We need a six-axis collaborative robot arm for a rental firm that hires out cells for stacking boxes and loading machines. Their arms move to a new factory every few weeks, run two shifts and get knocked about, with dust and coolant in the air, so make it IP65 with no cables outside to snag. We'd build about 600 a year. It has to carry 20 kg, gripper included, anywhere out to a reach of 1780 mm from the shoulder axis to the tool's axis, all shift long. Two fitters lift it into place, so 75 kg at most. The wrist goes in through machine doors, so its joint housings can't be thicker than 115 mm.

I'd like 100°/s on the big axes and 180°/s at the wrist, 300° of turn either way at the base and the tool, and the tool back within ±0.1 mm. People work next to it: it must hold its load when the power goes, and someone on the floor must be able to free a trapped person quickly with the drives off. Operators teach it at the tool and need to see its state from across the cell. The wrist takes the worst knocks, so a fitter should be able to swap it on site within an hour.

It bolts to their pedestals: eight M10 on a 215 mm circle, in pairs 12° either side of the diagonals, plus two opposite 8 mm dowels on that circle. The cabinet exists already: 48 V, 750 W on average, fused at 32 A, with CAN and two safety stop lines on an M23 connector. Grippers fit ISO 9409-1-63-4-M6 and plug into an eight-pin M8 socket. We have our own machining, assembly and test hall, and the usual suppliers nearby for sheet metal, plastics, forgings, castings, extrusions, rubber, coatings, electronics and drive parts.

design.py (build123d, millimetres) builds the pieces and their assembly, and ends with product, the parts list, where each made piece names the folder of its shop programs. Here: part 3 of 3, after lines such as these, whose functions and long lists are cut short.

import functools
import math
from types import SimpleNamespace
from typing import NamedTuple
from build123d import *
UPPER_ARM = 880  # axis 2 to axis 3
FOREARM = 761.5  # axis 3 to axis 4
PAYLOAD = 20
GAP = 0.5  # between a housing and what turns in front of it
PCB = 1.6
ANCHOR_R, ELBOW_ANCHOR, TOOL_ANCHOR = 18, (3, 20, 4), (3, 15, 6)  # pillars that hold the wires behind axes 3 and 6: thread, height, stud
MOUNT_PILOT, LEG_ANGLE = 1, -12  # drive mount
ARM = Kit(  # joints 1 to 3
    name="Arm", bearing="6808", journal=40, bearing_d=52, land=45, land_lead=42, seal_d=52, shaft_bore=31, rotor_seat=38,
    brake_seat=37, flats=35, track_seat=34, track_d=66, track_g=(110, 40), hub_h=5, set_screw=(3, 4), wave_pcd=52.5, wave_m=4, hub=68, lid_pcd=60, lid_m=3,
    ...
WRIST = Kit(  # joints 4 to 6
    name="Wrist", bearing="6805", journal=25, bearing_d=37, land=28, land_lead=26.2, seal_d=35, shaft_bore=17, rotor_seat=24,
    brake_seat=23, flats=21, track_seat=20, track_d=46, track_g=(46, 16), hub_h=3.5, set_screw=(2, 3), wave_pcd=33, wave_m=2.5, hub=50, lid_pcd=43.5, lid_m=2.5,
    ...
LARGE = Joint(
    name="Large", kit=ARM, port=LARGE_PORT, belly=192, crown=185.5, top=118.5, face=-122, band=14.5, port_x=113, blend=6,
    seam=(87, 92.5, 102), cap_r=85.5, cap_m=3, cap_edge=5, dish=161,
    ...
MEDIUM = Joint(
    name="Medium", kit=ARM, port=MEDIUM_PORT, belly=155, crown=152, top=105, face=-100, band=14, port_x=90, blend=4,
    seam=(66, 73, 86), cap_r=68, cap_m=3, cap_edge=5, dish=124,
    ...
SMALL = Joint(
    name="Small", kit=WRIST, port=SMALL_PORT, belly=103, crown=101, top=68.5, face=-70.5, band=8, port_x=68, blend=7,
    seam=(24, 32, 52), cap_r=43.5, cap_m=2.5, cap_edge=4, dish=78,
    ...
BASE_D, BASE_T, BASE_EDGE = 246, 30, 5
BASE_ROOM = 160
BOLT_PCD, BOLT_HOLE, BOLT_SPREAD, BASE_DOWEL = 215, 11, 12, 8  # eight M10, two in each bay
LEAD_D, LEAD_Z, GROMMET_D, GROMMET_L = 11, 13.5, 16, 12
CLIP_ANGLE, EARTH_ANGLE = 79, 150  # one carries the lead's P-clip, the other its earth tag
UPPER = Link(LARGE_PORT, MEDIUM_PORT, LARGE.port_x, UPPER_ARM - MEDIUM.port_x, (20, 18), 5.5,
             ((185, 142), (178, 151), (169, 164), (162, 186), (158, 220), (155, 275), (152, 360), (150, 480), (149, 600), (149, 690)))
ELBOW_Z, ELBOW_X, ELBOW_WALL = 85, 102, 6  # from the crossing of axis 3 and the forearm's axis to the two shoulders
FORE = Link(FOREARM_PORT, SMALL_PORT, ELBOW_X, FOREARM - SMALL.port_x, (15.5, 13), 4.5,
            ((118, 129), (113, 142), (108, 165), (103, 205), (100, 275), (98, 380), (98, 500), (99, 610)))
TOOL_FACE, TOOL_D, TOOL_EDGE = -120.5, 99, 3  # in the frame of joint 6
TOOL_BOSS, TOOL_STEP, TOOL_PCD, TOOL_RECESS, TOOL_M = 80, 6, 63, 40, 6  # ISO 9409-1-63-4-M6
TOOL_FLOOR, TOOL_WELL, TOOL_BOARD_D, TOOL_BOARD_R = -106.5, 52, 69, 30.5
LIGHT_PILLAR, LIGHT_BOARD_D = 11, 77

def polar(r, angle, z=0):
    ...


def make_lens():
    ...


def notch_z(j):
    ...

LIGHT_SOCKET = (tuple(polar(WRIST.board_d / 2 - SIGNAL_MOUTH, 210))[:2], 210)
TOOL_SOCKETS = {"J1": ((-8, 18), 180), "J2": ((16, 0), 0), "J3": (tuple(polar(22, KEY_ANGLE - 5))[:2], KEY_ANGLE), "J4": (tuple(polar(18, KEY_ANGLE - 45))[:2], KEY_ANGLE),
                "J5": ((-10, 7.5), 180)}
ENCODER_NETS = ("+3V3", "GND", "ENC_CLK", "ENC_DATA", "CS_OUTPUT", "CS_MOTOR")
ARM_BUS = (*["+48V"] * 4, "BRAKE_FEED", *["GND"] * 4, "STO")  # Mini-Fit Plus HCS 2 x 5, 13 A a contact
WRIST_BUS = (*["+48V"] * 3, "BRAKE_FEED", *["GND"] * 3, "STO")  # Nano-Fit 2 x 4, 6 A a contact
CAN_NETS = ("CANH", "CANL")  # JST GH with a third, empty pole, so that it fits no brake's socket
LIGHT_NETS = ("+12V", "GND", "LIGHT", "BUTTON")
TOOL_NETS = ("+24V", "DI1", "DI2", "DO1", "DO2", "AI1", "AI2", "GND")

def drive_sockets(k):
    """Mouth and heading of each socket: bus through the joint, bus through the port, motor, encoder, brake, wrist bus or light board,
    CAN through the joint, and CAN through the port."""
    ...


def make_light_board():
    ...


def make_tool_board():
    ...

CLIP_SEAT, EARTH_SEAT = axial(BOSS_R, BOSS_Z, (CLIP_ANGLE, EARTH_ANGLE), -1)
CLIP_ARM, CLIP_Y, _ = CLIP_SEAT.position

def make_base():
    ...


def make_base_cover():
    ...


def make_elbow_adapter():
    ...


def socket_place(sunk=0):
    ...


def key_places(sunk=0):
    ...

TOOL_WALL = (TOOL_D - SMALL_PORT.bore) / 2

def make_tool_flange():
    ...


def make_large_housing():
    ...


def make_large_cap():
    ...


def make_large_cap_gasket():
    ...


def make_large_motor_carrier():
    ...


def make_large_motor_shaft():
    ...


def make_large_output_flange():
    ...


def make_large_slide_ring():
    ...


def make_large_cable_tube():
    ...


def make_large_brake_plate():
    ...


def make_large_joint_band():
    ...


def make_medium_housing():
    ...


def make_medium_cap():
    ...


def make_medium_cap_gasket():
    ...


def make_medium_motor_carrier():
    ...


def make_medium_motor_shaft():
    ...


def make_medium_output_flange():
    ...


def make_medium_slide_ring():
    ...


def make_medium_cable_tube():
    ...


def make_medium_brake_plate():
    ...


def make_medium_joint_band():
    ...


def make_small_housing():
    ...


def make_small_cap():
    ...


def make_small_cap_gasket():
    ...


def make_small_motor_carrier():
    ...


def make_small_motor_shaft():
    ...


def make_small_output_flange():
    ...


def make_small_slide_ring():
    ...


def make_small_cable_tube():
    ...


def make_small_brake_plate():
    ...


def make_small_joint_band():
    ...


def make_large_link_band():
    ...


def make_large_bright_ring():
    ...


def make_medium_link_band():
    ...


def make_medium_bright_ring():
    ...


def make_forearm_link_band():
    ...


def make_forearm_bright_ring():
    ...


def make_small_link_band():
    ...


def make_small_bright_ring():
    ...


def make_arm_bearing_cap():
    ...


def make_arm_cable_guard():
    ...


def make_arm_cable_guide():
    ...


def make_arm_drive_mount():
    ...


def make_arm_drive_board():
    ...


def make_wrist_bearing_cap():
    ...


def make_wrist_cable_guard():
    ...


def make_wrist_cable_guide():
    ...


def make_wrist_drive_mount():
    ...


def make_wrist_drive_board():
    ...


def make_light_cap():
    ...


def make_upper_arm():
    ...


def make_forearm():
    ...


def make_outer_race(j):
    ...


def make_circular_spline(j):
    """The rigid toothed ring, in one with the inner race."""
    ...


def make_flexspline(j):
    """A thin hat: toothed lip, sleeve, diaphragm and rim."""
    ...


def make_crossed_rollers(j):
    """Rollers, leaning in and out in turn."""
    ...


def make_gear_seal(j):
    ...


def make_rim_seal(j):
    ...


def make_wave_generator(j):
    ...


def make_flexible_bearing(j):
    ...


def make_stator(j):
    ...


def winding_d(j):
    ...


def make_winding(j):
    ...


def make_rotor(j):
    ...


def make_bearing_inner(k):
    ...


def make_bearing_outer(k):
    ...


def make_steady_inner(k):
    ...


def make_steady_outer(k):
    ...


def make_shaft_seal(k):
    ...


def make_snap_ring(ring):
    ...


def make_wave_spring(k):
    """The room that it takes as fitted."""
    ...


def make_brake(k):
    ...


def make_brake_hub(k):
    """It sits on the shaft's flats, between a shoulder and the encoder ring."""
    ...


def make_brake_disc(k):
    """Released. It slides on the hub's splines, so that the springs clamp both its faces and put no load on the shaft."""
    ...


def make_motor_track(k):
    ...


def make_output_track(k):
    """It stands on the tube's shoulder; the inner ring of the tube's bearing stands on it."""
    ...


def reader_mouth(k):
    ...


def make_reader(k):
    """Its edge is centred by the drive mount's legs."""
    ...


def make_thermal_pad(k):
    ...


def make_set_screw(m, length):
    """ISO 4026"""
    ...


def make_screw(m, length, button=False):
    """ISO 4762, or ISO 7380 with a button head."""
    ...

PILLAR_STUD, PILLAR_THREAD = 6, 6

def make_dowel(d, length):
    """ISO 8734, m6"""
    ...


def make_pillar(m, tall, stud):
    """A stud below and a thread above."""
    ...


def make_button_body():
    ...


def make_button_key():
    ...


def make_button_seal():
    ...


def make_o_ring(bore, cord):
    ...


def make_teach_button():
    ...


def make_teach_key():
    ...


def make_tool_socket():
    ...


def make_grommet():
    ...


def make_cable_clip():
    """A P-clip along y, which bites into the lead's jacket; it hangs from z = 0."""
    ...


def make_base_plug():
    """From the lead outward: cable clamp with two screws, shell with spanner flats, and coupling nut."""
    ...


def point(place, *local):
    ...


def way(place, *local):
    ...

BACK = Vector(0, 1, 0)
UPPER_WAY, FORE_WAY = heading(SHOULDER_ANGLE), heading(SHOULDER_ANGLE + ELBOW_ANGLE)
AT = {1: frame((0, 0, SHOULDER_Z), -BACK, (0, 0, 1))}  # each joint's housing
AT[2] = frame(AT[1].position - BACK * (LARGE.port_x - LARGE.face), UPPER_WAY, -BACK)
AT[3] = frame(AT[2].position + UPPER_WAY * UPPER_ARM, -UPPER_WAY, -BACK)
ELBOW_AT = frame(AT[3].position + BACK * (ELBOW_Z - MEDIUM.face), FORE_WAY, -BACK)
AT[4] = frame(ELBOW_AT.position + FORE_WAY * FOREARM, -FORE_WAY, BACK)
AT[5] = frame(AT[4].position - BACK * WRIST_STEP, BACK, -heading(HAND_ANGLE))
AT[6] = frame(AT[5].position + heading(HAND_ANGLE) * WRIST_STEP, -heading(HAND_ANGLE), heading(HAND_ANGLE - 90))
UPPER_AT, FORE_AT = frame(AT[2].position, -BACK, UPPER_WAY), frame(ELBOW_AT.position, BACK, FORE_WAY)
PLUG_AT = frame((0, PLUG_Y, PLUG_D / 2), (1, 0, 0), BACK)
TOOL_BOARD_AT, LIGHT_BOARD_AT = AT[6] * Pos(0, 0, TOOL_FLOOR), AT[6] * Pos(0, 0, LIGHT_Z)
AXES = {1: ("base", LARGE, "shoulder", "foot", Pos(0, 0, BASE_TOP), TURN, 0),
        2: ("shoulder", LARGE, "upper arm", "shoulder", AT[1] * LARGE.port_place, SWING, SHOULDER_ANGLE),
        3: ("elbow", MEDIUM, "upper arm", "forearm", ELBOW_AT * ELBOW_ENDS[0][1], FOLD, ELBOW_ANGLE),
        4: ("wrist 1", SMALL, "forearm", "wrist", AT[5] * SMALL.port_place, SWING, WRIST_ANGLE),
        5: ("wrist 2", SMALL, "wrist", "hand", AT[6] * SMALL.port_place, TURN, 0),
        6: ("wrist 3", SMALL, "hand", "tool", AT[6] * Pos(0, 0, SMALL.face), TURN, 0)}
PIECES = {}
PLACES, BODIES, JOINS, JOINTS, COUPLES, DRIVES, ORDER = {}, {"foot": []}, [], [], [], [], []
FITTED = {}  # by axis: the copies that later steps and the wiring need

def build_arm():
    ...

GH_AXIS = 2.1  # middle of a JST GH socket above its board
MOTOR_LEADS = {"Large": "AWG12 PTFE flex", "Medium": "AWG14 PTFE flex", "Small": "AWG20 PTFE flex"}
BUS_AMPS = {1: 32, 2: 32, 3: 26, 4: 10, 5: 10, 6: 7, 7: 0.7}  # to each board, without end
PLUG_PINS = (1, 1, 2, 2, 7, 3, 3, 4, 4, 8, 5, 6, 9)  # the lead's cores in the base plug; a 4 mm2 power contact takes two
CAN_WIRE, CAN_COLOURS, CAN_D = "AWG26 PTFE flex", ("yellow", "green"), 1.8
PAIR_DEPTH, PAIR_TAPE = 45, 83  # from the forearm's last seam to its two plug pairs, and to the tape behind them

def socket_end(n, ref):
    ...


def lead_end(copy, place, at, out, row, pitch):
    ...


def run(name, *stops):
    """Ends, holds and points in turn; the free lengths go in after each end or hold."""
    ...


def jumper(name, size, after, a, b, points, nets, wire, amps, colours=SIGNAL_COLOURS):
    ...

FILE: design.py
def joint_leads(n):
    j, at, fitted = AXES[n][1], AT[n], FITTED[n]
    k, r, top = j.kit, j.kit.board_d / 2, j.kit.board_z + PCB
    lane, z = max(j.sleeve / 2, r) + k.notch / 3, notch_z(j) + j.winding / 2
    motor = lead_end(fitted.winding, at, polar(winding_d(j) / 2, k.lead_angle, z), polar(1, k.lead_angle), polar(1, k.lead_angle - 90), k.notch / 4)
    brake = lead_end(fitted.brake, at, (0, -k.brake_d / 2, k.brake_z + 0.7 * k.brake_h), (0, -1, 0), (1, 0, 0), 1.5)
    reader = {"on": fitted.reader, "by": "JST GH 6", "at": point(at, 0, reader_mouth(k), k.reader_z - GH_AXIS), "out": way(at, 0, 1, 0), "row": way(at, -1, 0, 0),
              "after": fitted.reader}
    return [jumper(f"Motor {n}", f"{j.name} motor", fitted.winding, motor, {**socket_end(n, "J3"), "after": f"@drive {n}"},
                   [point(at, *polar(lane, k.lead_angle, k.brake_z)), point(at, *polar(r + k.notch / 3, k.lead_angle - 4, k.reader_z + 4))],
                   "UVW", MOTOR_LEADS[j.name], j.amps, ("red", "white", "black")),
            jumper(f"Brake {n}", f"{k.name} brake", f"@drive {n}", brake, socket_end(n, "J5"), [point(at, 0, -r - 4, k.reader_z + 3)],
                   ("BRAKE_FEED", "BRAKE"), "AWG26 PTFE flex", round(k.brake_w / 48, 2)),
            jumper(f"Encoder {n}", f"{k.name} encoder", f"@drive {n}", reader, socket_end(n, "J4"), [point(at, 0, r + 5, top - 6)], ENCODER_NETS, "AWG30 silicone", 0.1)]


def through_joint(n, line):
    """From the socket to the tie on the cable guide's post, and on through the hollow shaft: socket, points, tie, points."""
    j, at, bundle = AXES[n][1], AT[n], (ARM if n <= 2 else WRIST).bundle
    k, ref = j.kit, "J7" if line == "CAN" else "J6" if n == 3 else "J1"
    x, y, _ = polar((bundle + CAN_D) / 2 * (line == "CAN"), -70) + (0, CAN_D / 2, 0)  # the pair lies beside the bus
    tie = {"tie": FITTED[n].tie_post, "at": point(at, (k.bundle - bundle) / 2 + x, y, k.board_z + PCB + 2.5), "along": way(at, 0, 0, 1)}
    crest = polar(-k.bundle, drive_sockets(k)[ref][1], k.board_z + PCB + k.bundle + 4) + (0, y, 0)
    return {**socket_end(n, ref), "fitted_in_place": True}, [point(at, *crest)], tie, [point(at, 0, 1.5 * y, z) for z in (k.reader_z, j.seat, j.hub_z, j.hub_z - 12)]


def through_port(n, line):
    """From the socket round the board's edge to the tie on a leg of the drive mount, and on through the side port."""
    j, at = AXES[n][1], AT[n]
    k, r, ref = j.kit, j.kit.board_d / 2, "J8" if line == "CAN" else "J2"
    d, aside = (CAN_D, (k.bundle + CAN_D) / 2) if line == "CAN" else (k.bundle, 0)
    early = {"after": f"@drive {n}"} if n != 3 else {}  # a joint comes with this lead; the elbow takes the shoulder's, drawn in through its port
    held = polar(r + d / 2 + GAP, LEG_ANGLE, (k.brake_z + k.deck_z) / 2) + Vector(0, 0.8, 0.6) * aside
    tie = {"tie": FITTED[n].mount, "at": point(at, *held), "along": way(at, 0, -0.6, 0.8)}
    return ({**socket_end(n, ref), **(early or {"fitted_in_place": True})}, [point(at, r + 3, drive_sockets(k)[ref][0][1], k.board_z - 2)], {**tie, **early},
            [point(at, j.sleeve / 2 + 1.5 * k.bundle, aside, k.plate_z + 2)])


def line_wires(n, line, fused=False, to="b"):
    """The wires to board n, pin for pin. fused: they start behind the wrist's fuse. The stop lines end on the last drive."""
    if line == "CAN":
        return [[net, f"a.{pin}", f"{to}.{pin}", f"{CAN_WIRE} {colour}", 0.05] for pin, (net, colour) in enumerate(zip(CAN_NETS, CAN_COLOURS), 1)]
    nets, size = (ARM_BUS, "AWG16") if n <= 3 else (WRIST_BUS, "AWG22")
    amps = round(BUS_AMPS[n] / nets.count("GND"), 2)
    cores = {"+48V": (size, "red", amps), "GND": (size, "black", amps),
             **({"BRAKE_FEED": ("AWG26", "orange", 1.1), "STO": ("AWG26", "violet", 0.01)} if n in AXES else {})}
    return [["+48V_WRIST>+48V" if fused and net == "+48V" else net, f"a.{pin}", f"{to}.{pin}", "{} PTFE flex {}".format(*cores[net]), cores[net][2]]
            for pin, net in enumerate(nets, 1) if net in cores]


def covered(line, stops, *braid):
    """The CAN pair is twisted from end to end. The bus has braid between the two holds named, where it lies in a link."""
    if line == "CAN":
        return [{"via": stops, "cover": "twisted"}]
    if not braid:
        return [stops]
    a, b = map(stops.index, braid)
    return [stops[:a + 1], {"via": stops[a:b + 1], "cover": "braid"}, stops[b:]]


def line_section(n, line, after, start, end, between=()):
    (a, a_points, a_tie, a_way), (b, b_points, b_tie, b_way) = start, end
    holds = {"first tie": a_tie, "second tie": b_tie}
    stops = run(f"{line} {n}", "a", *a_points, "first tie", *a_way, *between, *b_way[::-1], "second tie", *b_points[::-1], "b")
    return {"name": f"{line} {n}", "after": after, "ends": {"a": a, "b": b}, "holds": holds, "runs": covered(line, stops, *(holds if between else ())),
            "wires": line_wires(n, line)}


def base_lead():
    (board, points, tie, shaft_way), (can, can_points, can_tie, can_way) = through_joint(1, "Bus"), through_joint(1, "CAN")
    wires = line_wires(1, "Bus") + line_wires(1, "CAN", to="can") + [["PE", "a", "earth.1", "AWG16 PTFE flex green-yellow", 0]]
    wires = [[net, f"a.{core}", *rest] for core, (net, _, *rest) in enumerate(wires, 1)]
    outside, late = [[0, BASE_D / 2 + GROMMET_L, LEAD_Z], [0, BASE_ROOM / 2, LEAD_Z]], {"after": "@joint 1"}
    return {"name": "Bus 1", "after": "Cable clip-1",
            "ends": {"plug": {"on": "Base plug-1", "drawn": "Base plug-1", "by": "M23 9", "at": point(PLUG_AT, 0, 0, 0), "out": list(-BACK)},
                     "a": {"by": "strip", "at": [0, CLIP_Y - 15, LEAD_Z], "along": list(-BACK)}, "b": {**board, **late}, "can": {**can, **late},
                     "earth": {"on": "Base-1", "by": "ring M4", "at": point(EARTH_SEAT, 0, 0, 0), "out": point(Pos(), *polar(-1, EARTH_ANGLE)), "row": [0, 0, -1]}},
            "holds": {"clip": {"by": "Cable clip-1", "at": [0, CLIP_Y, LEAD_Z], "along": list(-BACK)}, "tie": {**tie, **late}, "can tie": {**can_tie, **late}},
            "runs": [run("Bus 1", "plug", *outside, "clip", "a", *shaft_way[::-1], "tie", *points, "b"), run("Earth", "a", [-20, 22, LEAD_Z], "earth"),
                     *covered("CAN", run("CAN 1", "a", *can_way[::-1], "can tie", *can_points, "can"))],
            "cables": [{"kind": "9x1.5+4x0.25 grey PTFE screened hybrid cable, CAN as a twisted pair in its own screen", "d": LEAD_D, "from": "plug", "to": "a",
                        "cores": [[net, str(pin), a[2:], wire.split()[-1] + " 0.25 mm2" * ("AWG26" in wire), amps] for pin, (net, a, _, wire, amps) in zip(PLUG_PINS, wires)]}],
            "wires": wires}

def forearm_sections(line):
    """The forearm's wires end in a plug, so that the wrist comes off whole. Behind it they lie in a loop that lets it come 75 out of the tube,
    where both halves are in the hand; a foam wrap keeps each pair from rattling"""
    board, points, tie, shaft_way = through_joint(3, line)
    plug, d, side = ("JST SM 2", CAN_D, -1) if line == "CAN" else ("Nano-Fit 2x4", WRIST.bundle, 1)
    pair = {"by": plug, "at": point(FORE_AT, 0, side * 39, FORE.end - PAIR_DEPTH), "row": list(BACK), "on": "Forearm-1"}
    anchor = {"tie": FITTED[3].anchor, "at": point(ELBOW_AT, *polar(3 + d / 2, 50 * (line == "CAN"), ELBOW_Z - 15) - (ANCHOR_R, 0, 0)), "along": list(BACK),
              "after": f"@{FITTED[3].housing} with ring"}
    z = FORE.end - PAIR_TAPE
    taped = {"by": "tape", "on": "Forearm-1", "at": point(FORE_AT, 0, side * ((FORE.rows[-1][0] - d - GAP) / 2 - FORE.wall), z), "along": list(FORE_WAY)}
    loop = [point(FORE_AT, x, side * y, z + ahead) for x, y, ahead in ((8, 25, 22), (12, 5, 3), (8, 18, -16))]
    stops = run(f"{line} 4", "a", *points, "tie", *shaft_way[:-1], "anchor", point(ELBOW_AT, 0.3 * ELBOW_X, 0, 0.3 * ELBOW_Z), point(FORE_AT, 0, side * d, FOREARM / 2),
                "tape", *loop, "b")
    forearm = {"name": f"{line} 4", "after": "@forearm tube", "ends": {"a": board, "b": {**pair, "out": list(-FORE_WAY), "mates": f"{line} 4 wrist.a"}},
               "holds": {"tie": tie, "anchor": anchor, "tape": taped}, "runs": covered(line, stops, "anchor", "tape"), "wires": line_wires(4, line, fused=True)}
    board, points, tie, port_way = through_port(4, line)
    wrist = {"name": f"{line} 4 wrist", "after": f"@{FITTED[4].housing} with ring", "ends": {"a": {**pair, "out": list(FORE_WAY), "mates": f"{line} 4.b"}, "b": board},
             "holds": {"tie": tie}, "runs": covered(line, run(f"{line} 4 wrist", "a", *port_way, "tie", *points, "b")), "wires": line_wires(4, line)}
    return [forearm, wrist]


def tool_section(line):
    board, points, tie, shaft_way = through_joint(6, line)
    ref, d, z = ("J5", CAN_D, 7) if line == "CAN" else ("J1", WRIST.bundle, 11)
    anchor = {"tie": FITTED[6].anchor, "at": point(TOOL_BOARD_AT, 3.4 + d / 2 - TOOL_BOARD_R, 0, z), "along": way(TOOL_BOARD_AT, 0, 0.8, -0.6), "after": FITTED[6].anchor}
    stops = run(f"{line} 7", "a", *points, "tie", *shaft_way, point(TOOL_BOARD_AT, -14, -14, z + 3), "anchor", "b")
    return {"name": f"{line} 7", "after": "@Tool flange-1 with ring", "ends": {"a": board, "b": {"board": "Tool board-1", "ref": ref, "after": "Tool board-1"}},
            "holds": {"tie": tie, "anchor": anchor}, "runs": covered(line, stops), "wires": line_wires(7, line)}


def chain(line):
    """The sections of the bus or of the CAN pair, from joint 1 to the tool."""
    return [line_section(2, line, "@joint 2", through_port(1, line), through_joint(2, line)),
            line_section(3, line, f"@{FITTED[3].housing} with ring", through_port(2, line), through_port(3, line),
                         [point(UPPER_AT, 0, 0, z) for z in (UPPER.start, UPPER_ARM / 2, UPPER.end)]),
            *forearm_sections(line),
            *[line_section(n, line, f"@{FITTED[n].housing} with ring", through_joint(n - 1, line), through_port(n, line)) for n in (5, 6)],
            tool_section(line)]


def harnesses():
    tool_end = lambda ref: {"board": "Tool board-1", "ref": ref}
    over = lambda ref, z: [point(TOOL_BOARD_AT, *TOOL_SOCKETS[ref][0], z)]
    inward = lambda copy, seat: lead_end(copy, AT[6] * seat, (0, 0, -TOOL_WALL), (0, 0, -1), (0, 1, 0), 1)
    hand = [jumper("Light", "Light", "@light board", socket_end(6, "J6"), {"board": "Light board-1", "ref": "J1"},
                   [point(LIGHT_BOARD_AT, *polar(WRIST.board_d / 2 + 5, LIGHT_SOCKET[1], -3))], LIGHT_NETS, "AWG28 silicone", 0.05),
            jumper("Tool socket", "Tool socket", "Tool socket-1", inward("Tool socket-1", socket_place()[0]),
                   {**tool_end("J2"), "fitted_in_place": True}, over("J2", 14), TOOL_NETS, "AWG28 silicone", 1)]
    for n, (ref, seat) in enumerate(zip(("J3", "J4"), key_places()), 1):
        hand.append(jumper(f"Button {n}", f"Button {n}", f"Teach button-{n}", inward(f"Teach button-{n}", seat), tool_end(ref), over(ref, 13),
                           (f"KEY{n}", "GND"), "AWG28 silicone", 0.01))
    return [harness for n in AXES for harness in joint_leads(n)] + [base_lead()] + chain("Bus") + chain("CAN") + hand


def copies(piece, shape):
    return [at * shape for at in PLACES[piece]]


if __name__ == "__main__":
    build_arm()
    assembly = Compound(children=[
        *copies("Arm bearing cap", make_arm_bearing_cap()),  # Arm bearing cap
        *copies("Arm cable guard", make_arm_cable_guard()),  # Arm cable guard
        *copies("Arm cable guide", make_arm_cable_guide()),  # Arm cable guide
        *copies("Arm drive board", make_arm_drive_board()),  # Arm drive board
        *copies("Arm drive mount", make_arm_drive_mount()),  # Arm drive mount
        *copies("Base", make_base()),  # Base
        *copies("Base cover", make_base_cover()),  # Base cover
        *copies("Elbow adapter", make_elbow_adapter()),  # Elbow adapter
        *copies("Forearm", make_forearm()),  # Forearm
        *copies("Forearm bright ring", make_forearm_bright_ring()),  # Forearm bright ring
        *copies("Forearm link band", make_forearm_link_band()),  # Forearm link band
        *copies("Large brake plate", make_large_brake_plate()),  # Large brake plate
        *copies("Large bright ring", make_large_bright_ring()),  # Large bright ring
        *copies("Large cable tube", make_large_cable_tube()),  # Large cable tube
        *copies("Large cap", make_large_cap()),  # Large cap
        *copies("Large cap gasket", make_large_cap_gasket()),  # Large cap gasket
        *copies("Large housing", make_large_housing()),  # Large housing
        *copies("Large joint band", make_large_joint_band()),  # Large joint band
        *copies("Large link band", make_large_link_band()),  # Large link band
        *copies("Large motor carrier", make_large_motor_carrier()),  # Large motor carrier
        *copies("Large motor shaft", make_large_motor_shaft()),  # Large motor shaft
        *copies("Large output flange", make_large_output_flange()),  # Large output flange
        *copies("Large slide ring", make_large_slide_ring()),  # Large slide ring
        *copies("Lens", make_lens()),  # Lens
        *copies("Light board", make_light_board()),  # Light board
        *copies("Light cap", make_light_cap()),  # Light cap
        *copies("Medium brake plate", make_medium_brake_plate()),  # Medium brake plate
        *copies("Medium bright ring", make_medium_bright_ring()),  # Medium bright ring
        *copies("Medium cable tube", make_medium_cable_tube()),  # Medium cable tube
        *copies("Medium cap", make_medium_cap()),  # Medium cap
        *copies("Medium cap gasket", make_medium_cap_gasket()),  # Medium cap gasket
        *copies("Medium housing", make_medium_housing()),  # Medium housing
        *copies("Medium joint band", make_medium_joint_band()),  # Medium joint band
        *copies("Medium link band", make_medium_link_band()),  # Medium link band
        *copies("Medium motor carrier", make_medium_motor_carrier()),  # Medium motor carrier
        *copies("Medium motor shaft", make_medium_motor_shaft()),  # Medium motor shaft
        *copies("Medium output flange", make_medium_output_flange()),  # Medium output flange
        *copies("Medium slide ring", make_medium_slide_ring()),  # Medium slide ring
        *copies("Small brake plate", make_small_brake_plate()),  # Small brake plate
        *copies("Small bright ring", make_small_bright_ring()),  # Small bright ring
        *copies("Small cable tube", make_small_cable_tube()),  # Small cable tube
        *copies("Small cap", make_small_cap()),  # Small cap
        *copies("Small cap gasket", make_small_cap_gasket()),  # Small cap gasket
        *copies("Small housing", make_small_housing()),  # Small housing
        *copies("Small joint band", make_small_joint_band()),  # Small joint band
        *copies("Small link band", make_small_link_band()),  # Small link band
        *copies("Small motor carrier", make_small_motor_carrier()),  # Small motor carrier
        *copies("Small motor shaft", make_small_motor_shaft()),  # Small motor shaft
        *copies("Small output flange", make_small_output_flange()),  # Small output flange
        *copies("Small slide ring", make_small_slide_ring()),  # Small slide ring
        *copies("Tool board", make_tool_board()),  # Tool board
        *copies("Tool flange", make_tool_flange()),  # Tool flange
        *copies("Upper arm", make_upper_arm()),  # Upper arm
        *copies("Wrist bearing cap", make_wrist_bearing_cap()),  # Wrist bearing cap
        *copies("Wrist cable guard", make_wrist_cable_guard()),  # Wrist cable guard
        *copies("Wrist cable guide", make_wrist_cable_guide()),  # Wrist cable guide
        *copies("Wrist drive board", make_wrist_drive_board()),  # Wrist drive board
        *copies("Wrist drive mount", make_wrist_drive_mount()),  # Wrist drive mount
        *copies("Arm bearing inner ring", make_bearing_inner(ARM)),  # Arm bearing inner ring
        *copies("Arm bearing outer ring", make_bearing_outer(ARM)),  # Arm bearing outer ring
        *copies("Arm brake", make_brake(ARM)),  # Arm brake
        *copies("Arm brake disc", make_brake_disc(ARM)),  # Arm brake disc
        *copies("Arm brake hub", make_brake_hub(ARM)),  # Arm brake hub
        *copies("Arm bore snap ring", make_snap_ring(ARM.bore_ring)),  # Arm bore snap ring
        *copies("Arm shaft snap ring", make_snap_ring(ARM.shaft_ring)),  # Arm shaft snap ring
        *copies("Arm encoder reader", make_reader(ARM)),  # Arm encoder reader
        *copies("Arm motor encoder ring", make_motor_track(ARM)),  # Arm motor encoder ring
        *copies("Arm output encoder ring", make_output_track(ARM)),  # Arm output encoder ring
        *copies("Arm shaft seal", make_shaft_seal(ARM)),  # Arm shaft seal
        *copies("Arm thermal pad", make_thermal_pad(ARM)),  # Arm thermal pad
        *copies("Arm tube bearing inner ring", make_steady_inner(ARM)),  # Arm tube bearing inner ring
        *copies("Arm tube bearing outer ring", make_steady_outer(ARM)),  # Arm tube bearing outer ring
        *copies("Arm wave spring", make_wave_spring(ARM)),  # Arm wave spring
        *copies("Base plug", make_base_plug()),  # Base plug
        *copies("Button seal", make_button_seal()),  # Button seal
        *copies("Cable clip", make_cable_clip()),  # Cable clip
        *copies("Cap button", make_button_body()),  # Cap button
        *copies("Cap button key", make_button_key()),  # Cap button key
        *copies("Elbow brake", make_brake(ARM)),  # Elbow brake
        *copies("Elbow brake disc", make_brake_disc(ARM)),  # Elbow brake disc
        *copies("Elbow brake hub", make_brake_hub(ARM)),  # Elbow brake hub
        *copies("Large circular spline", make_circular_spline(LARGE)),  # Large circular spline
        *copies("Large crossed rollers", make_crossed_rollers(LARGE)),  # Large crossed rollers
        *copies("Large flexible bearing", make_flexible_bearing(LARGE)),  # Large flexible bearing
        *copies("Large flexspline", make_flexspline(LARGE)),  # Large flexspline
        *copies("Large gear seal", make_gear_seal(LARGE)),  # Large gear seal
        *copies("Large outer race", make_outer_race(LARGE)),  # Large outer race
        *copies("Large rim seal", make_rim_seal(LARGE)),  # Large rim seal
        *copies("Large rotor", make_rotor(LARGE)),  # Large rotor
        *copies("Large stator", make_stator(LARGE)),  # Large stator
        *copies("Large wave generator", make_wave_generator(LARGE)),  # Large wave generator
        *copies("Large winding", make_winding(LARGE)),  # Large winding
        *copies("Lead grommet", make_grommet()),  # Lead grommet
        *copies("Medium circular spline", make_circular_spline(MEDIUM)),  # Medium circular spline
        *copies("Medium crossed rollers", make_crossed_rollers(MEDIUM)),  # Medium crossed rollers
        *copies("Medium flexible bearing", make_flexible_bearing(MEDIUM)),  # Medium flexible bearing
        *copies("Medium flexspline", make_flexspline(MEDIUM)),  # Medium flexspline
        *copies("Medium gear seal", make_gear_seal(MEDIUM)),  # Medium gear seal
        *copies("Medium outer race", make_outer_race(MEDIUM)),  # Medium outer race
        *copies("Medium rim seal", make_rim_seal(MEDIUM)),  # Medium rim seal
        *copies("Medium rotor", make_rotor(MEDIUM)),  # Medium rotor
        *copies("Medium stator", make_stator(MEDIUM)),  # Medium stator
        *copies("Medium wave generator", make_wave_generator(MEDIUM)),  # Medium wave generator
        *copies("Medium winding", make_winding(MEDIUM)),  # Medium winding
        *copies("Small circular spline", make_circular_spline(SMALL)),  # Small circular spline
        *copies("Small crossed rollers", make_crossed_rollers(SMALL)),  # Small crossed rollers
        *copies("Small flexible bearing", make_flexible_bearing(SMALL)),  # Small flexible bearing
        *copies("Small flexspline", make_flexspline(SMALL)),  # Small flexspline
        *copies("Small gear seal", make_gear_seal(SMALL)),  # Small gear seal
        *copies("Small outer race", make_outer_race(SMALL)),  # Small outer race
        *copies("Small rim seal", make_rim_seal(SMALL)),  # Small rim seal
        *copies("Small rotor", make_rotor(SMALL)),  # Small rotor
        *copies("Small stator", make_stator(SMALL)),  # Small stator
        *copies("Small wave generator", make_wave_generator(SMALL)),  # Small wave generator
        *copies("Small winding", make_winding(SMALL)),  # Small winding
        *copies("Teach button", make_teach_button()),  # Teach button
        *copies("Teach button key", make_teach_key()),  # Teach button key
        *copies("Tool socket", make_tool_socket()),  # Tool socket
        *copies("Wrist bearing inner ring", make_bearing_inner(WRIST)),  # Wrist bearing inner ring
        *copies("Wrist bearing outer ring", make_bearing_outer(WRIST)),  # Wrist bearing outer ring
        *copies("Wrist brake", make_brake(WRIST)),  # Wrist brake
        *copies("Wrist brake disc", make_brake_disc(WRIST)),  # Wrist brake disc
        *copies("Wrist brake hub", make_brake_hub(WRIST)),  # Wrist brake hub
        *copies("Wrist bore snap ring", make_snap_ring(WRIST.bore_ring)),  # Wrist bore snap ring
        *copies("Wrist shaft snap ring", make_snap_ring(WRIST.shaft_ring)),  # Wrist shaft snap ring
        *copies("Wrist encoder reader", make_reader(WRIST)),  # Wrist encoder reader
        *copies("Wrist motor encoder ring", make_motor_track(WRIST)),  # Wrist motor encoder ring
        *copies("Wrist output encoder ring", make_output_track(WRIST)),  # Wrist output encoder ring
        *copies("Wrist shaft seal", make_shaft_seal(WRIST)),  # Wrist shaft seal
        *copies("Wrist thermal pad", make_thermal_pad(WRIST)),  # Wrist thermal pad
        *copies("Wrist tube bearing inner ring", make_steady_inner(WRIST)),  # Wrist tube bearing inner ring
        *copies("Wrist tube bearing outer ring", make_steady_outer(WRIST)),  # Wrist tube bearing outer ring
        *copies("Wrist wave spring", make_wave_spring(WRIST)),  # Wrist wave spring
        *copies("Button screw M2.5x8", make_screw(2.5, 8, button=True)),  # Button screw M2.5x8
        *copies("Button screw M4x10", make_screw(4, 10, button=True)),  # Button screw M4x10
        *copies("Button screw M3x10", make_screw(3, 10, button=True)),  # Button screw M3x10
        *copies("Button screw M4x14", make_screw(4, 14, button=True)),  # Button screw M4x14
        *copies("Button screw M5x18", make_screw(5, 18, button=True)),  # Button screw M5x18
        *copies("Dowel 3x8", make_dowel(3, 8)),  # Dowel 3x8
        *copies("Dowel 4x10", make_dowel(4, 10)),  # Dowel 4x10
        *copies("Dowel 5x12", make_dowel(5, 12)),  # Dowel 5x12
        *copies("O-ring 3x1", make_o_ring(3, 1)),  # O-ring 3x1
        *copies("O-ring 54x1", make_o_ring(54, 1)),  # O-ring 54x1
        *copies("O-ring 76x1", make_o_ring(76, 1)),  # O-ring 76x1
        *copies("O-ring 3x1.5", make_o_ring(3, 1.5)),  # O-ring 3x1.5
        *copies("O-ring 87x1.5", make_o_ring(87, 1.5)),  # O-ring 87x1.5
        *copies("O-ring 107x1.5", make_o_ring(107, 1.5)),  # O-ring 107x1.5
        *copies("O-ring 120x1.5", make_o_ring(120, 1.5)),  # O-ring 120x1.5
        *copies("O-ring 144x1.5", make_o_ring(144, 1.5)),  # O-ring 144x1.5
        *copies("O-ring 165x1.5", make_o_ring(165, 1.5)),  # O-ring 165x1.5
        *copies("O-ring 76x2", make_o_ring(76, 2)),  # O-ring 76x2
        *copies("O-ring 90x2", make_o_ring(90, 2)),  # O-ring 90x2
        *copies("O-ring 119x2", make_o_ring(119, 2)),  # O-ring 119x2
        *copies("O-ring 153x2", make_o_ring(153, 2)),  # O-ring 153x2
        *copies("Pillar M3x11", make_pillar(WRIST.m, LIGHT_PILLAR, PILLAR_STUD)),  # Pillar M3x11
        *copies("Pillar M3x15", make_pillar(*TOOL_ANCHOR)),  # Pillar M3x15
        *copies("Pillar M3x20", make_pillar(*ELBOW_ANCHOR)),  # Pillar M3x20
        *copies("Screw M2.5x12", make_screw(2.5, 12)),  # Screw M2.5x12
        *copies("Screw M2.5x16", make_screw(2.5, 16)),  # Screw M2.5x16
        *copies("Screw M2.5x30", make_screw(2.5, 30)),  # Screw M2.5x30
        *copies("Screw M2.5x6", make_screw(2.5, 6)),  # Screw M2.5x6
        *copies("Screw M2.5x8", make_screw(2.5, 8)),  # Screw M2.5x8
        *copies("Screw M3x10", make_screw(3, 10)),  # Screw M3x10
        *copies("Screw M3x12", make_screw(3, 12)),  # Screw M3x12
        *copies("Screw M3x30", make_screw(3, 30)),  # Screw M3x30
        *copies("Screw M3x6", make_screw(3, 6)),  # Screw M3x6
        *copies("Screw M3x8", make_screw(3, 8)),  # Screw M3x8
        *copies("Screw M4x16", make_screw(4, 16)),  # Screw M4x16
        *copies("Screw M4x18", make_screw(4, 18)),  # Screw M4x18
        *copies("Screw M4x22", make_screw(4, 22)),  # Screw M4x22
        *copies("Screw M4x35", make_screw(4, 35)),  # Screw M4x35
        *copies("Screw M4x45", make_screw(4, 45)),  # Screw M4x45
        *copies("Screw M4x6", make_screw(4, 6)),  # Screw M4x6
        *copies("Screw M5x16", make_screw(5, 16)),  # Screw M5x16
        *copies("Screw M5x45", make_screw(5, 45)),  # Screw M5x45
        *copies("Screw M6x20", make_screw(6, 20)),  # Screw M6x20
        *copies("Screw M6x55", make_screw(6, 55)),  # Screw M6x55
        *copies("Set screw M2x3", make_set_screw(2, 3)),  # Set screw M2x3
        *copies("Set screw M3x4", make_set_screw(3, 4)),  # Set screw M3x4
    ])

    product = {
        "name": "Six-axis collaborative robot arm, 20 kg, 1780 mm",
        "yearly": 600,
        "pieces": PIECES,
        "bodies": BODIES,
        "joins": JOINS,
        "joints": JOINTS,
        "couples": COUPLES,
        "drives": DRIVES,
        "tools": [{"on": "Tool flange-1", "at": point(AT[6], 0, 0, TOOL_FACE), "payload_kg": PAYLOAD}],
        "harnesses": harnesses(),
        "order": ORDER,
        "show": [
            {"move": {"base": -60, "shoulder": 75, "elbow": -15, "wrist 1": 30}, "seconds": 1},
            {"move": {"shoulder": 100, "elbow": -25, "wrist 1": 15}, "seconds": 0.5},
            {"move": {"shoulder": 60, "elbow": -25, "wrist 1": 55, "wrist 2": 45}, "seconds": 0.6},
            {"move": {"base": 130, "wrist 2": 0, "wrist 3": 360}, "seconds": 2},
            {"move": {"shoulder": 95, "elbow": -55, "wrist 1": 50}, "seconds": 0.6},
            {"move": {"base": 0, "shoulder": 0, "elbow": 0, "wrist 1": 0, "wrist 3": 0}, "seconds": 1.9}],
        "stands": False,
        "mounted": ["Base-1"],
        "spec": {"grams": 68000, "volts": 48, "watts": 750, "ip": 65, "mates": [["Tool flange-1", f"PCD {TOOL_PCD}"], ["Base-1", f"PCD {BOLT_PCD}"]],
                 "loads": [{"on": "Tool flange-1", "newtons": 15 * PAYLOAD, "way": [0, 0, -1], "at": point(AT[6], 0, 0, TOOL_FACE)}]},  # the payload at 1.5 g
    }
